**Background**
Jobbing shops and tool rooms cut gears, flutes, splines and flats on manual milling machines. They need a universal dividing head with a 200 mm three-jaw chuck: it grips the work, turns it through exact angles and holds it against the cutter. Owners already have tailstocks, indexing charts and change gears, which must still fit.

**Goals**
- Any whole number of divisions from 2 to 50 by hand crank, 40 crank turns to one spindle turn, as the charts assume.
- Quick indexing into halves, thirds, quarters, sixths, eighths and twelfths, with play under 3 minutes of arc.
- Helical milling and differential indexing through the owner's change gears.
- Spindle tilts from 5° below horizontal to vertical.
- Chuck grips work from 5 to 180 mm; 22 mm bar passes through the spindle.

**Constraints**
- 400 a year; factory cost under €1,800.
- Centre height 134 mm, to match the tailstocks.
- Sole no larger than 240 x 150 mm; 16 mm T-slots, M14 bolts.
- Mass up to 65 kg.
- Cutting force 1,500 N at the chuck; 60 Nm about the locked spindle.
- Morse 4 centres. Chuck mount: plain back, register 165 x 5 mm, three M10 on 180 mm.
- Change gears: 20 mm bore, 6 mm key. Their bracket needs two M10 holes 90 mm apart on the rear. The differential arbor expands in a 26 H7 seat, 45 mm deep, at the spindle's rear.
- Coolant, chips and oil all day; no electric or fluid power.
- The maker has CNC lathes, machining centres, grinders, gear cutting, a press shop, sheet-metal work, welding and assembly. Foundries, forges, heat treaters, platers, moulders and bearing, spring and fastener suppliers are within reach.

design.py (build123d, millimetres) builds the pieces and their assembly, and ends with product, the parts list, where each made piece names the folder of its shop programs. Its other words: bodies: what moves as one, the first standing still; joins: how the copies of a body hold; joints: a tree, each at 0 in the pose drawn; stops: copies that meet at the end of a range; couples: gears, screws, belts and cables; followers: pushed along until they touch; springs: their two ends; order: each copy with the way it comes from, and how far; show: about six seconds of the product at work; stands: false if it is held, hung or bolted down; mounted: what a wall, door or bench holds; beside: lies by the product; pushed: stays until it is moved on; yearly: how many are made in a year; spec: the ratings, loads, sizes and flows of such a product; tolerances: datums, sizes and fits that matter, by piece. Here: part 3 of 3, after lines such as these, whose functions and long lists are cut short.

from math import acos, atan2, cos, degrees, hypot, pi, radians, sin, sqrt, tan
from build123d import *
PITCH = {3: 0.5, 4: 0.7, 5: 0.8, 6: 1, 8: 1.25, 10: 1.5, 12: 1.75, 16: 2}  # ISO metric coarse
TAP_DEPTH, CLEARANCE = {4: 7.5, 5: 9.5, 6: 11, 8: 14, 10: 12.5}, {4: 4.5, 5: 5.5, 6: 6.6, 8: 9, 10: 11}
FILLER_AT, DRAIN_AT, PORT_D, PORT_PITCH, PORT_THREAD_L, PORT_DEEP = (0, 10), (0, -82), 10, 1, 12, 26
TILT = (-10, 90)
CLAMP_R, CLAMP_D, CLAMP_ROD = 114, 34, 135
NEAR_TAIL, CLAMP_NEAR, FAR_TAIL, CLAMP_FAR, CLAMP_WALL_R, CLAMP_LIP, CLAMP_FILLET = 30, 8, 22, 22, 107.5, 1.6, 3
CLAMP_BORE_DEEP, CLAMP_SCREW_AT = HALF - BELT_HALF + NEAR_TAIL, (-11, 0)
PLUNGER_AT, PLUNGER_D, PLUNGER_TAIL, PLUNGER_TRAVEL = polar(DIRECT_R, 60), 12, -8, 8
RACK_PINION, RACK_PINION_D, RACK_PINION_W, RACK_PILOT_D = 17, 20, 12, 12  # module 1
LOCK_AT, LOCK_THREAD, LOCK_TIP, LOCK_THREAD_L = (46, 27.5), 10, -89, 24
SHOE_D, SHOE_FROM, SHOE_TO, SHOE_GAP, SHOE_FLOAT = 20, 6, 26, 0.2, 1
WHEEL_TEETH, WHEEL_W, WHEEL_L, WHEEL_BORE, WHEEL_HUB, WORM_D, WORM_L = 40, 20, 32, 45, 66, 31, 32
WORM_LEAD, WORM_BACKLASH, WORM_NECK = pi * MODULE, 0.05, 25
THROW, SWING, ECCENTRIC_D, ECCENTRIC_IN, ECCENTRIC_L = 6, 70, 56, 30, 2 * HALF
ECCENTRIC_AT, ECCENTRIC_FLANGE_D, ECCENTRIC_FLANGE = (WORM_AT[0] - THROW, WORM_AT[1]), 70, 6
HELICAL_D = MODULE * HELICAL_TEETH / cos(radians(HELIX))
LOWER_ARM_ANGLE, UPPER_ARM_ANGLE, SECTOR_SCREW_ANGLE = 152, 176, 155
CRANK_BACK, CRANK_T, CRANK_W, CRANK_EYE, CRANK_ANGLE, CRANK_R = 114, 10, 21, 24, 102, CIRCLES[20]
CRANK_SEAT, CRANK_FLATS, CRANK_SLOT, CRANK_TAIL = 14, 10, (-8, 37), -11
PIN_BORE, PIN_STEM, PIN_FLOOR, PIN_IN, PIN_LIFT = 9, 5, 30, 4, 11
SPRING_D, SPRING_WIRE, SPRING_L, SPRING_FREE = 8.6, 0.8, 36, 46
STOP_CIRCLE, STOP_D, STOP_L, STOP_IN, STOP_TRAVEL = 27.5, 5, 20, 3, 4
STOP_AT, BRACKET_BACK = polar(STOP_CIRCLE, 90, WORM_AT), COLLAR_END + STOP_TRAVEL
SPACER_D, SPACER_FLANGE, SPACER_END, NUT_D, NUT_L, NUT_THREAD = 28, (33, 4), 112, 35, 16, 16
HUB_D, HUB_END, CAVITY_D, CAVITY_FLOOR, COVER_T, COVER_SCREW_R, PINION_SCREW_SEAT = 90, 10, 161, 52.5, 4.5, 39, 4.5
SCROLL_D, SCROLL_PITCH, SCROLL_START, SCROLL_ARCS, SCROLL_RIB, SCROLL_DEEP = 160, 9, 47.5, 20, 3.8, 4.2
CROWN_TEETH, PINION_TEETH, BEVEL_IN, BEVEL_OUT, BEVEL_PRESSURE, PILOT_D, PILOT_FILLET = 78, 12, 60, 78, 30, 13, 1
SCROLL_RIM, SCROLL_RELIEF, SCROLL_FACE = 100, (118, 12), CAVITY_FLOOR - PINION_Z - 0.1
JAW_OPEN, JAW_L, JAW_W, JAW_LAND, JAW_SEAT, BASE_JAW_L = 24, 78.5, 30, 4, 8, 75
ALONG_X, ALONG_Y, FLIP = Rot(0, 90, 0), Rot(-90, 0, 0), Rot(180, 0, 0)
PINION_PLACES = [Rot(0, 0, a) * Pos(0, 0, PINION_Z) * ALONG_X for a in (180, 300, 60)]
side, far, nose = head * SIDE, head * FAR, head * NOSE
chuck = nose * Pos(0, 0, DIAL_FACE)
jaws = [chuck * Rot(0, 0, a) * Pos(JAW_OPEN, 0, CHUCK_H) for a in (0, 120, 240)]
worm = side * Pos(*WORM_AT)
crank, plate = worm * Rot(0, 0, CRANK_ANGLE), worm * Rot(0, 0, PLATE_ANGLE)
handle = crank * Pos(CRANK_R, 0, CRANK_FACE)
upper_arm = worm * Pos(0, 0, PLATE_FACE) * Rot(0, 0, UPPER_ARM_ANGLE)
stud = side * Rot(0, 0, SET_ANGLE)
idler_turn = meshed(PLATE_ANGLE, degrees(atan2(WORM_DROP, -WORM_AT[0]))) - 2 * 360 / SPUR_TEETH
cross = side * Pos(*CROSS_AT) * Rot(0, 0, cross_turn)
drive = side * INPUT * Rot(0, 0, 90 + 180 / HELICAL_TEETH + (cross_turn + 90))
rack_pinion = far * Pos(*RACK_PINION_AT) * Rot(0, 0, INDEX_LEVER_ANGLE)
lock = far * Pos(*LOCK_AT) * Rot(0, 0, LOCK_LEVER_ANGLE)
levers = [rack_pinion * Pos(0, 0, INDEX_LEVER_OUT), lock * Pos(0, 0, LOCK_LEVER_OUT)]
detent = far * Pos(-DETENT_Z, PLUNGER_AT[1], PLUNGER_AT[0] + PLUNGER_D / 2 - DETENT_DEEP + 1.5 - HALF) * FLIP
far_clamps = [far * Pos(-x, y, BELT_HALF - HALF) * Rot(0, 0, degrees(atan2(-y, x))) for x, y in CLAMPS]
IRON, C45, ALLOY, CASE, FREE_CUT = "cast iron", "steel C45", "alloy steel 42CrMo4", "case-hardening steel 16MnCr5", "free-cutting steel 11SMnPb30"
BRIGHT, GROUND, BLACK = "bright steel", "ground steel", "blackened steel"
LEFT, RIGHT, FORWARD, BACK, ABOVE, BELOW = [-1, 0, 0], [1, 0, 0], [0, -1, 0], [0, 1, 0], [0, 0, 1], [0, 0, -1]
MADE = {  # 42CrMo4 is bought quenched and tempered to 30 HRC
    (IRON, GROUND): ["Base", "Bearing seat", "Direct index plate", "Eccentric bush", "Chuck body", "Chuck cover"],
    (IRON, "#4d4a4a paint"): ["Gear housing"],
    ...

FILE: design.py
STANDARD = {  # screws and rods are class 8.8 or better
    "Table key screw": "ISO4762 M6x12", "Clamp rod": f"ROD M10x{CLAMP_ROD}", "Clamp washer": "ISO7089 M10", "Clamp nut": "ISO4032 M10",
    "Tilt pointer screw": "ISO7380 M4x8", "Spindle pointer screw": "ISO4762 M6x10", "Seat screw": "ISO4762 M6x16", "Direct plate screw": "ISO4762 M8x25",
    "Keeper screw": "ISO4762 M6x10", "Eccentric bolt": "ISO4017 M8x25", "Mesh stop pin": "ISO2338 8x24", "Hole plate screw": "ISO10642 M4x12",
    "Sector screw": "ISO4026 M3x6", "Crank screw": "ISO4762 M6x12", "Barrel screw": "ISO4026 M4x5", "Collar screw": "ISO4026 M5x8",
    "Bracket screw": "ISO4026 M5x8", "Housing screw": "ISO4762 M8x25", "Cross stud washer": "ISO7089 M12", "Cross stud nut": "ISO4032 M12",
    "Chuck screw": "ISO4762 M10x90", "Pinion screw": "ISO7380 M6x10", "Cover screw": "ISO10642 M5x12", "Jaw screw": "ISO4762 M10x20",
    "Near clamp screw": "ISO4762 M6x40", "Front seal": "ORING 86x2", "Worm lever screw": "ISO4762 M6x12", "Ball knob stud": "ISO4026 M6x16",
    "Mesh stop screw": "ISO4026 M5x25", "Mesh stop nut": "ISO4032 M5", "Eccentric washer": "ISO7089 M8", "Housing dowel": "ISO2338 6x24",
    "Mesh guard screw": "ISO4762 M6x40",
}


def bought(name, material, finish, **more):
    return {"bought": name, "material": material, "finish": finish, **more}


def thread(male, d, pitch, start, end, at=(0, 0)):
    return [{"male": male, "d": d, "pitch": pitch, "from": [*at, start], "to": [*at, end]}]


def one(*names):
    return [f"{name}-1" for name in names]


def many(name, count, first=1):
    return [f"{name}-{first + k}" for k in range(count)]


def point(place, z=0):
    return list((place * Pos(0, 0, z)).position)


def way(place):
    return list(place.z_axis.direction)


def joint(name, kind, on, place, span=None, **more):
    return {"name": name, "type": kind, "on": on, "moves": name, "at": point(place), "axis": way(place), **({"range": span} if span else {}), **more}


def put(copies, direction=None, travel=40, **more):
    return {"put": one(copies) if isinstance(copies, str) else copies, **({"from": direction, "travel": travel} if direction else {}), **more}


def group(name, *steps):
    return {"group": name, "steps": list(steps)}


pieces = {name: {"folder": name.lower().replace(" ", "_"), "material": material, "finish": finish} for (material, finish), names in MADE.items() for name in names}
pieces |= {name: {"bought": size} for name, size in STANDARD.items()}
for name in ("Cross stud nut", "Cross stud washer"):
    pieces[name]["finish"] = BLACK
for part in ("cup", "cone"):
    pieces[f"Front bearing {part}"] = bought("ISO 355 taper roller bearing 30210 P5", "bearing steel 100Cr6", GROUND)
    pieces[f"Rear bearing {part}"] = bought("ISO 355 taper roller bearing 32008 P5", "bearing steel 100Cr6", GROUND)
for part in ("housing washer", "balls", "shaft washer"):
    pieces[f"Lock bearing {part}"] = bought("thrust ball bearing 51100, 10 x 24 x 9", "bearing steel 100Cr6", GROUND)
pieces |= {
    "Spindle nut": bought("precision lock nut M40 x 1.5, 58 x 22, face holes, locking pins", ALLOY, BLACK, threads=thread(False, 40, 1.5, 0, 22)),
    "Worm nut": bought("precision lock nut M20 x 1, 32 x 10, radial screws", ALLOY, BLACK, threads=thread(False, 20, 1, 0, 10)),
    "Wheel key": bought("parallel key DIN6885 A 14 x 9 x 28, steel C45", C45, BRIGHT),
    "Gear key": bought("parallel key DIN6885 A 5 x 5 x 12, steel C45", C45, BRIGHT),
    "Input key": bought("parallel key DIN6885 A 6 x 6 x 14, steel C45", C45, BRIGHT),
    "Wheel circlip": bought("circlip DIN 471 45 x 1.75", "spring steel", BLACK, flexible=True),
    "Sector circlip": bought("circlip DIN 471 22 x 1.2", "spring steel", BLACK, flexible=True),
    "Wave spring washer": bought("wave spring washer for bearing 6001, 27.6 x 23 x 0.3, 40 N", "spring steel", BRIGHT, flexible=True),
    "Lever pin": bought("slotted spring pin ISO 8752 3 x 16, heavy duty, 6.32 kN", "spring steel", BLACK, flexible=True),
    "Knob pin": bought("slotted spring pin ISO 8752 2 x 20, heavy duty, 2.82 kN", "spring steel", BLACK, flexible=True),
    "Detent body": bought("ball plunger M8 x 18, socket, steel, 15 to 30 N", "mild steel", BLACK, threads=thread(True, 8, 1.25, 0, -18)),
    "Detent ball": bought("ball plunger M8 x 18, socket, steel, 15 to 30 N", "hardened steel", BRIGHT),
    "Keeper washer": bought("large washer DIN9021 M6, 6.4 x 18 x 1.6", "mild steel", BLACK),
    "Idler oiler": bought("ball oiler DIN 3410 F 6", "brass", "nickel"),
    "Chuck oiler": bought("ball oiler DIN 3410 F 8", "brass", "brass"),
    "Oil cup": bought("lidded oil cup DIN 3410 M6", "brass", "nickel", threads=thread(True, 6, 1, 0, -5)),
    "Sleeve oiler": bought("ball oiler DIN 3410 F 6", "brass", "nickel"),
    "Grease nipple": bought("grease nipple M6, DIN 71412 C, 90 degrees", "zinc steel", "zinc steel", threads=thread(True, 6, 1, 0, -5.5)),
    "Screw plug": bought("taper screw plug DIN906 M10x1, steel, hexagon socket 5", "mild steel S235", BLACK,
                         threads=[thread(True, PORT_D, PORT_PITCH, 0, -8)[0] | {"taper": "1:16"}]),
    "Rear seal": bought("rotary shaft seal 58 x 72 x 8, type A, nbr", "rubber NBR", "black rubber"),
    "Ball knob": bought("ball knob DIN 319 C25, M6, black", "phenolic plastic", "polished black plastic", grams=11, threads=thread(False, 6, 1, 0, 11)),
    "Plate stop pin": bought("hardened dowel pin 5 m6 x 20, steel, ISO 8734", "hardened steel, 60 HRC", GROUND),
    "Cross thrust washer": bought("large washer ISO 7093-1 M12, 13 x 37 x 3, hardened 300 HV", "hardened steel", BRIGHT),
    "Input thrust washer": bought("support washer DIN 988 22 x 32 x 2, 45 HRC", "hardened steel", BRIGHT),
}
pieces["Lock screw"]["threads"] = thread(True, LOCK_THREAD, PITCH[LOCK_THREAD], LOCK_TIP, LOCK_TIP + LOCK_THREAD_L)
pieces["Tapped lock shoe"]["threads"] = thread(False, LOCK_THREAD, PITCH[LOCK_THREAD], SHOE_FROM, SHOE_TO)
pieces["Near clamp"]["threads"] = thread(False, 10, 1.5, -NEAR_TAIL, CLAMP_NEAR) + thread(False, 6, 1, -NEAR_TAIL, TAP_DEPTH[6] - NEAR_TAIL, CLAMP_SCREW_AT)
pieces["Input shaft"]["threads"] = thread(True, NUT_THREAD, 2, SPACER_END + 1, SPACER_END + NUT_L)
pieces["Knurled nut"]["threads"] = thread(False, NUT_THREAD, 2, 0, NUT_L)

BASE_JAWS = one("Base jaw A", "Base jaw B", "Base jaw C")
JAW_TRAVEL = [JAW_LAND / 2 * tan(radians(30)) - JAW_OPEN, 26]
JAW_PER_KEY_DEGREE = SCROLL_PITCH / 360 * PINION_TEETH / CROWN_TEETH
RACK_PER_DEGREE, LOCK_TURN = radians(RACK_PINION / 2), 360 * SHOE_GAP / PITCH[LOCK_THREAD]
SLOT_PLAY = sqrt(CRANK_SEAT**2 - CRANK_FLATS**2) / 2
REACH = [SLOT_PLAY - CRANK_SLOT[1], -CRANK_SLOT[0] - SLOT_PLAY]
PIN_OUT, STOP_OUT, UNCLAMPED = {"index pin": PIN_LIFT}, {"plate stop": -STOP_TRAVEL}, {"clamp nut 1": 180, "clamp nut 2": 180}
eccentric = side * Pos(*ECCENTRIC_AT) * FLIP

product = {
    "name": "Universal dividing head with three-jaw chuck",
    "yearly": 400,
    "pieces": pieces,
    "bodies": {
        "frame": one("Base"),
        "tilt": one("Swivel body", "Spindle pointer", "Spindle pointer screw", "Bearing seat", "Front bearing cup", "Rear bearing cup", "Keeper washer",
                    "Keeper screw", "Detent body", "Eccentric bolt", "Eccentric washer", "Mesh stop pin", "Centre stud", "Collar", "Collar screw", "Rear seal")
        + many("Seat screw", 4) + many("Screw plug", 2) + many("Grease nipple", 2) + one("Mesh guard") + many("Mesh guard screw", 2),
        "spindle": one("Spindle", "Front bearing cone", "Rear bearing cone", "Spindle nut", "Worm wheel", "Wheel key", "Wheel circlip", "Direct index plate",
                       "Front seal", "Chuck body", "Chuck oiler", "Chuck cover")
        + [copy for name in ("Direct plate screw", "Chuck screw", "Pinion screw", "Cover screw") for copy in many(name, 3)],
        "eccentric": one("Eccentric bush", "Worm lever", "Ball knob stud", "Ball knob", "Mesh stop screw", "Mesh stop nut") + many("Worm lever screw", 2),
        "crank": one("Worm shaft", "Worm nut", "Crank spacer", "Crank washer", "Crank screw") + many("Thrust washer", 2),  # the thrust washers float
        "crank reach": one("Crank", "Handle barrel", "Barrel screw", "Pin spring"),
        "index pin": one("Index pin", "Knob", "Knob pin"),
        "hole plate": one("Plate sleeve", "Sleeve oiler", "Hole plate", "Wave spring washer", "Sector cap", "Sector circlip")
        + many("Hole plate screw", 3),  # cap and washer float
        "sector": one("Lower sector arm"),
        "sector span": one("Upper sector arm", "Sector screw"),
        "plate stop": one("Stop bracket", "Bracket screw", "Plate stop pin"),
        "idler": one("Idler gear", "Idler oiler"),
        "cross gear": one("Cross gear", "Helical gear", "Gear key"),
        "input shaft": one("Input shaft", "Input thrust washer", "Input key", "Input spacer", "Knurled nut") + ["Helical gear-2", "Gear key-2"],
        "index lever": one("Plunger pinion", "Index lever", "Lever pin"),
        "plunger": one("Plunger"),
        "detent": one("Detent ball"),
        "spindle lock": one("Lock screw", "Lock bearing shaft washer", "Lock lever") + ["Lever pin-2"],
        "lock shoe": one("Lock shoe", "Lock bearing housing washer", "Lock bearing balls"),
        "tapped shoe": one("Tapped lock shoe"),
        "scroll": one("Scroll"),
        **{f"far clamp {k}": [f"Far clamp-{k}", f"Clamp washer-{k}"] for k in (1, 2)},
        **{f"clamp nut {k}": [f"Clamp nut-{k}"] for k in (1, 2)},
        **{f"pinion {k}": [f"Chuck pinion-{k}"] for k in (1, 2, 3)},
        **{f"jaw {k}": [BASE_JAWS[k - 1], f"Top jaw-{k}"] + many("Jaw screw", 2, 2 * k - 1) for k in (1, 2, 3)},
    },
    "joins": [
        *[one(*pair) + ["glue"] for pair in (("Nameplate", "Base"), ("Housing plug", "Gear housing"), ("Ball knob stud", "Worm lever"))],
        one("Detent body", "Swivel body") + ["glue"], *[[f"Clamp rod-{k}", f"Near clamp-{k}", "glue"] for k in (1, 2)],  # screwed in with thread lock
        *[one(*pair) + ["press"] for pair in (
            ("Front bearing cup", "Bearing seat"), ("Rear bearing cup", "Swivel body"), ("Front bearing cone", "Spindle"), ("Centre stud", "Swivel body"),
            ("Mesh stop pin", "Swivel body"), ("Idler oiler", "Idler gear"), ("Chuck oiler", "Chuck body"), ("Sleeve oiler", "Plate sleeve"),
            ("Worm wheel", "Spindle"), ("Rear seal", "Swivel body"), ("Plate stop pin", "Stop bracket"),
            ("Lever pin", "Index lever"), ("Lever pin", "Plunger pinion"), ("Knob pin", "Knob"), ("Knob pin", "Index pin"))],
        ["Lever pin-2", "Lock lever-1", "press"], ["Lever pin-2", "Lock screw-1", "press"], *[[copy, "Base-1", "press"] for copy in many("Housing dowel", 2)],
    ],
    "joints": [
        joint("tilt", "hinge", "frame", side, list(TILT), after=UNCLAMPED, holds_by=one("Far clamp", "Swivel body")),  # 90 is set by the scale, with no stop
        *[joint(f"far clamp {k}", "slide", "frame", far_clamps[k - 1], [0, PITCH[10] / 2], after=UNCLAMPED) for k in (1, 2)],
        *[joint(f"clamp nut {k}", "screw", "frame", far_clamps[k - 1], [0, 8 * 360], pitch=PITCH[10], comes_out=True) for k in (1, 2)],
        joint("spindle", "hinge", "tilt", nose),
        # At 0 the stop screw sets the backlash; at SWING the worm is out of mesh for direct indexing
        # Eccentric bolt, bracket screw, crank screw and sector screw are slackened for their settings, and have no joints here
        joint("eccentric", "hinge", "tilt", eccentric, [0, SWING], after=STOP_OUT | PIN_OUT, holds_by=one("Eccentric washer", "Worm lever")),
        joint("crank", "hinge", "eccentric", worm, after=PIN_OUT, holds_by=one("Index pin", "Hole plate")),
        joint("crank reach", "slide", "crank", crank * Pos(0, 0, CRANK_BACK) * ALONG_X, REACH, after=PIN_OUT, holds_by=one("Crank washer", "Crank")),
        joint("index pin", "slide", "crank reach", handle, [0, PIN_LIFT]),
        # With the index pin in, the plate carries the crank round for helical milling
        joint("hole plate", "hinge", "eccentric", worm, after=STOP_OUT | PIN_OUT, holds_by=one("Plate stop pin", "Hole plate")),
        joint("sector", "hinge", "hole plate", worm, after=PIN_OUT, holds_by=one("Wave spring washer", "Lower sector arm")),
        joint("sector span", "hinge", "sector", worm, [LOWER_ARM_ANGLE - UPPER_ARM_ANGLE, 285], after=PIN_OUT, holds_by=one("Sector screw", "Lower sector arm")),
        joint("plate stop", "slide", "tilt", side * Pos(0, 0, BRACKET_BACK), [-STOP_TRAVEL, 0], holds_by=one("Bracket screw", "Centre stud")),
        joint("idler", "hinge", "tilt", side),
        joint("cross gear", "hinge", "frame", cross),
        joint("input shaft", "hinge", "frame", drive),
        joint("index lever", "hinge", "tilt", rack_pinion * FLIP, [0, PLUNGER_TRAVEL / RACK_PER_DEGREE], holds_by=one("Detent ball", "Plunger")),
        joint("plunger", "slide", "tilt", nose * Pos(*PLUNGER_AT), [0, PLUNGER_TRAVEL], holds_by=one("Detent ball", "Plunger")),
        joint("detent", "slide", "tilt", detent * FLIP, [0, 1.5]),
        joint("tapped shoe", "slide", "tilt", lock * FLIP, [0, SHOE_FLOAT], after={"spindle lock": -360}),
        joint("spindle lock", "screw", "tapped shoe", lock * FLIP, [-11 * 360, LOCK_TURN], pitch=PITCH[LOCK_THREAD], comes_out=True),
        joint("lock shoe", "slide", "tilt", lock * FLIP, [0, SHOE_GAP]),
        joint("scroll", "hinge", "spindle", chuck),
        # Any pinion takes the key; this is the gripping range, beyond which the jaws wind out
        joint("pinion 1", "hinge", "spindle", chuck * PINION_PLACES[0], [travel / JAW_PER_KEY_DEGREE for travel in JAW_TRAVEL]),
        *[joint(f"pinion {k}", "hinge", "spindle", chuck * PINION_PLACES[k - 1]) for k in (2, 3)],
        *[joint(f"jaw {k}", "slide", "spindle", jaws[k - 1] * ALONG_X, JAW_TRAVEL, comes_out=True) for k in (1, 2, 3)],
    ],
    "stops": [{"joint": name, "at": at, "between": between} for name, at, between in (
        ("tilt", TILT[0], one("Chuck body", "Base")),
        ("eccentric", 0, one("Mesh stop screw", "Mesh stop pin")), ("eccentric", SWING, one("Worm lever", "Eccentric bolt")),
        *[("crank reach", at, one("Crank", "Worm shaft")) for at in REACH],
        ("index pin", 0, one("Knob", "Handle barrel")), ("index pin", PIN_LIFT, one("Index pin", "Handle barrel")),
        ("plate stop", 0, one("Plate stop pin", "Hole plate")), ("plate stop", -STOP_TRAVEL, one("Stop bracket", "Collar")),
        ("plunger", 0, one("Plunger", "Swivel body")), ("plunger", PLUNGER_TRAVEL, one("Plunger", "Direct index plate")),
        ("tapped shoe", 0, one("Tapped lock shoe", "Spindle")), ("tapped shoe", SHOE_FLOAT, one("Tapped lock shoe", "Swivel body")),
        ("lock shoe", SHOE_GAP, one("Lock shoe", "Spindle")))],
    "couples": [{"follows": follows, "drive": drives, "ratio": ratio, "between": between} for follows, drives, ratio, between in (
        ("spindle", "crank", 1 / WHEEL_TEETH, one("Worm wheel", "Worm shaft")),  # only while the worm is swung in
        ("input shaft", "cross gear", 1, ["Helical gear-2", "Helical gear-1"]),  # runs both ways; with change gears the input shaft drives
        ("plunger", "index lever", RACK_PER_DEGREE, one("Plunger", "Plunger pinion")),
        ("scroll", "pinion 1", -PINION_TEETH / CROWN_TEETH, one("Scroll", "Chuck pinion")),
        *[(f"pinion {k}", "scroll", -CROWN_TEETH / PINION_TEETH, [f"Chuck pinion-{k}", "Scroll-1"]) for k in (2, 3)],
        *[(f"jaw {k}", "scroll", -SCROLL_PITCH / 360, [BASE_JAWS[k - 1], "Scroll-1"]) for k in (1, 2, 3)])],
    "followers": [{"joint": "detent", "between": one("Detent ball", "Plunger"), "toward": -1},
                  {"joint": "idler", "between": one("Idler gear", "Plate sleeve"), "pushed": True},  # a 1:1 spur mesh, which the eccentric rolls too
                  {"joint": "cross gear", "between": one("Cross gear", "Idler gear"), "pushed": True},  # a 1:1 spur mesh, which tilting rolls too
                  {"joint": "lock shoe", "between": one("Lock bearing balls", "Lock bearing shaft washer"), "pushed": True}],
    "springs": [{"copy": "Pin spring-1", "from": ["index pin", point(handle, PIN_FLOOR - SPRING_L)], "to": ["crank reach", point(handle, PIN_FLOOR)]}],
    "order": [
        put("Base"), put(many("Table key", 2), BELOW), put(many("Table key screw", 2), BELOW), put("Nameplate", LEFT), put(many("Housing dowel", 2), LEFT),
        group("seat", put("Bearing seat"), put("Front bearing cup", FORWARD)),
        group("spindle", put("Spindle"), put("Front seal", FORWARD, 60), put("Front bearing cone", BACK, 160), put(["@seat"], BACK, 170), put("Wheel key", RIGHT),
              put("Worm wheel", BACK, 130), put("Wheel circlip", BACK, 100)),
        group("worm", put("Worm shaft"), put("Thrust washer", LEFT, 170)),
        group("worm lever", put("Worm lever"), put("Ball knob stud", RIGHT), put("Ball knob", RIGHT), put("Mesh stop screw", FORWARD), put("Mesh stop nut", FORWARD, 14)),
        group("lock screw", put("Lock screw"), put(one("Lock bearing shaft washer", "Lock bearing balls", "Lock bearing housing washer"), LEFT, 70)),
        group("head", put("Swivel body"), put("Rear bearing cup", BACK, 60), put("Centre stud", LEFT), put("Mesh stop pin", RIGHT), put("Tapped lock shoe", RIGHT, 100),
              put("Eccentric bush", LEFT, 140), put(["@spindle"], FORWARD, 150), put(many("Seat screw", 4), FORWARD),
              put("Rear bearing cone", BACK, 60), put("Spindle nut", BACK), put("Rear seal", BACK),
              put(["@worm"], RIGHT, 270, lead=WORM_LEAD, at=point(worm)), put(["Thrust washer-2"], LEFT, 130), put("Worm nut", LEFT, 130),
              put(["@worm lever"], RIGHT), put(many("Worm lever screw", 2), RIGHT), put("Eccentric washer", RIGHT), put("Eccentric bolt", RIGHT),
              put(many("Grease nipple", 2) + ["Screw plug-2"], FORWARD), put("Screw plug", RIGHT),
              put("Plunger", FORWARD, 60), put("Plunger pinion", RIGHT, 60), put("Keeper washer", RIGHT), put("Keeper screw", RIGHT),
              put(one("Detent body", "Detent ball"), RIGHT), put("Lock shoe", RIGHT, 70), put(["@lock screw"], RIGHT, 100),
              put("Index lever", RIGHT), put("Lever pin", way(levers[0] * ALONG_Y), 20), put("Lock lever", RIGHT), put(["Lever pin-2"], way(levers[1] * ALONG_Y), 20),
              put("Spindle pointer", ABOVE), put("Spindle pointer screw", ABOVE)),
        put(["@head"], ABOVE, 150),
        *[step for k in (1, 2) for step in (group(f"clamp {k}", put([f"Near clamp-{k}"]), put([f"Clamp rod-{k}"], RIGHT)), put([f"@clamp {k}"], LEFT, 160))],
        put(many("Near clamp screw", 2), RIGHT, 100), put(many("Far clamp", 2), RIGHT, 60), put(many("Clamp washer", 2), RIGHT), put(many("Clamp nut", 2), RIGHT),
        put("Tilt pointer", ABOVE), put(many("Tilt pointer screw", 2), ABOVE),
        group("sleeve", put("Plate sleeve"), put("Sleeve oiler", way(plate * ALONG_X), 10)),
        put(["@sleeve"], LEFT, 130), put("Idler gear", LEFT, 70), put("Idler oiler", way(side * Rot(0, 0, idler_turn) * ALONG_X), 10),
        put("Mesh guard", LEFT, 130), put(many("Mesh guard screw", 2), LEFT, 60),
        group("plate stop", put("Stop bracket"), put("Plate stop pin", LEFT)),
        put("Collar", LEFT, 30), put(["@plate stop"], LEFT, 20), put(one("Collar screw", "Bracket screw"), way(stud * ALONG_X), 15),
        group("cross gear", put("Cross gear"), put("Gear key", way(cross * ALONG_X), 10), put("Helical gear", LEFT), put("Cross stud", RIGHT, 90),
              put("Cross thrust washer", LEFT)),
        group("input shaft", put("Input shaft"), put(["Gear key-2"], way(drive * ALONG_X), 10), put(["Helical gear-2"], BACK, 140), put("Input thrust washer", BACK, 140)),
        group("housing", put("Gear housing"), put(["@cross gear"], RIGHT, 90), put(["@input shaft"], FORWARD, 150, lead=pi * HELICAL_D, at=point(drive)),
              put("Housing plug", FORWARD, 10), put("Input key", way(drive * ALONG_X), 10), put("Input spacer", BACK), put("Knurled nut", BACK),
              put("Cross stud washer", LEFT), put("Cross stud nut", LEFT), put("Oil cup", ABOVE)),
        put(["@housing"], LEFT, 130), put(many("Housing screw", 3), LEFT),
        put("Hole plate", LEFT, 50), put(many("Hole plate screw", 3), LEFT), put("Lower sector arm", LEFT), put("Upper sector arm", LEFT),
        put("Sector screw", way(upper_arm * Rot(0, 0, SECTOR_SCREW_ANGLE) * ALONG_X), 10),
        *[put(name, LEFT) for name in ("Wave spring washer", "Sector cap", "Sector circlip", "Crank spacer")],
        group("crank", put("Crank"), put("Handle barrel", LEFT), put("Barrel screw", way(handle * ALONG_Y * FLIP), 10), put("Pin spring", RIGHT, 60),
              put("Index pin", RIGHT, 90), put("Knob", LEFT), put("Knob pin", way(handle * ALONG_X), 25)),
        put(["@crank"], LEFT), put("Crank washer", LEFT), put("Crank screw", LEFT),
        put("Direct index plate", FORWARD, 50), put(many("Direct plate screw", 3), FORWARD),
        group("chuck", put("Chuck body"), put("Chuck oiler", FORWARD), *[put([copy], way(at * ALONG_X), 80) for copy, at in zip(BASE_JAWS, jaws)],
              put("Scroll", BACK, 60), *[put([copy], way(chuck * at), 70) for copy, at in zip(many("Chuck pinion", 3), PINION_PLACES)],
              put(many("Pinion screw", 3), BACK), put("Chuck cover", BACK), put(many("Cover screw", 3), BACK),
              put(many("Top jaw", 3), FORWARD), put(many("Jaw screw", 6), FORWARD, 60)),
        put(["@chuck"], FORWARD), put(many("Chuck screw", 3), FORWARD, 100),
        put(one("Hole plate B", "Hole plate C"), ABOVE, 20),
    ],
    "show": [{"move": {"pinion 1": -3600}, "seconds": 1.2}, {"move": PIN_OUT, "seconds": 0.3}, {"move": {"crank": 1800}, "seconds": 2.5, "steady": True},
             {"move": {"index pin": 0}, "seconds": 0.3}, {"move": {"spindle lock": LOCK_TURN - 1}, "seconds": 0.4},
             {"move": UNCLAMPED, "seconds": 0.2}, {"move": {"tilt": 60}, "seconds": 1.5}],
    "stands": False,
    "mounted": one("Base"),  # two T-bolts
    "beside": one("Hole plate B", "Hole plate C"),
    "tolerances": {"Chuck body": {"features": [{"at": [0, HUB_D / 2, CAVITY_FLOOR - 10], "size": "js7"}]},  # the hub centres the scroll
                   "Scroll": {"features": [{"at": [0, HUB_D / 2, SCROLL_FACE - 10], "size": "H6"}]}},
    "spec": {
        "size": [402, 350, 266],  # without the spare plates
        "grams": 58000,
        "mates": [["Spindle-1", "MT4 socket"], ["Chuck body-1", "plain chuck 200"]],
        "work": [{"drive": "crank", "by": "hand", "out": "spindle", "travel": 360 / WHEEL_TEETH, "newtons": 15000},
                 {"drive": "index lever", "by": "hand", "out": "plunger", "travel": PLUNGER_TRAVEL, "newtons": 30}],
        "loads": [{"on": "Chuck body-1", "newtons": 1500, "way": BELOW}, {"joint": "spindle", "newton_metres": 60}, {"joint": "pinion 1", "newton_metres": 80}],
    },
}
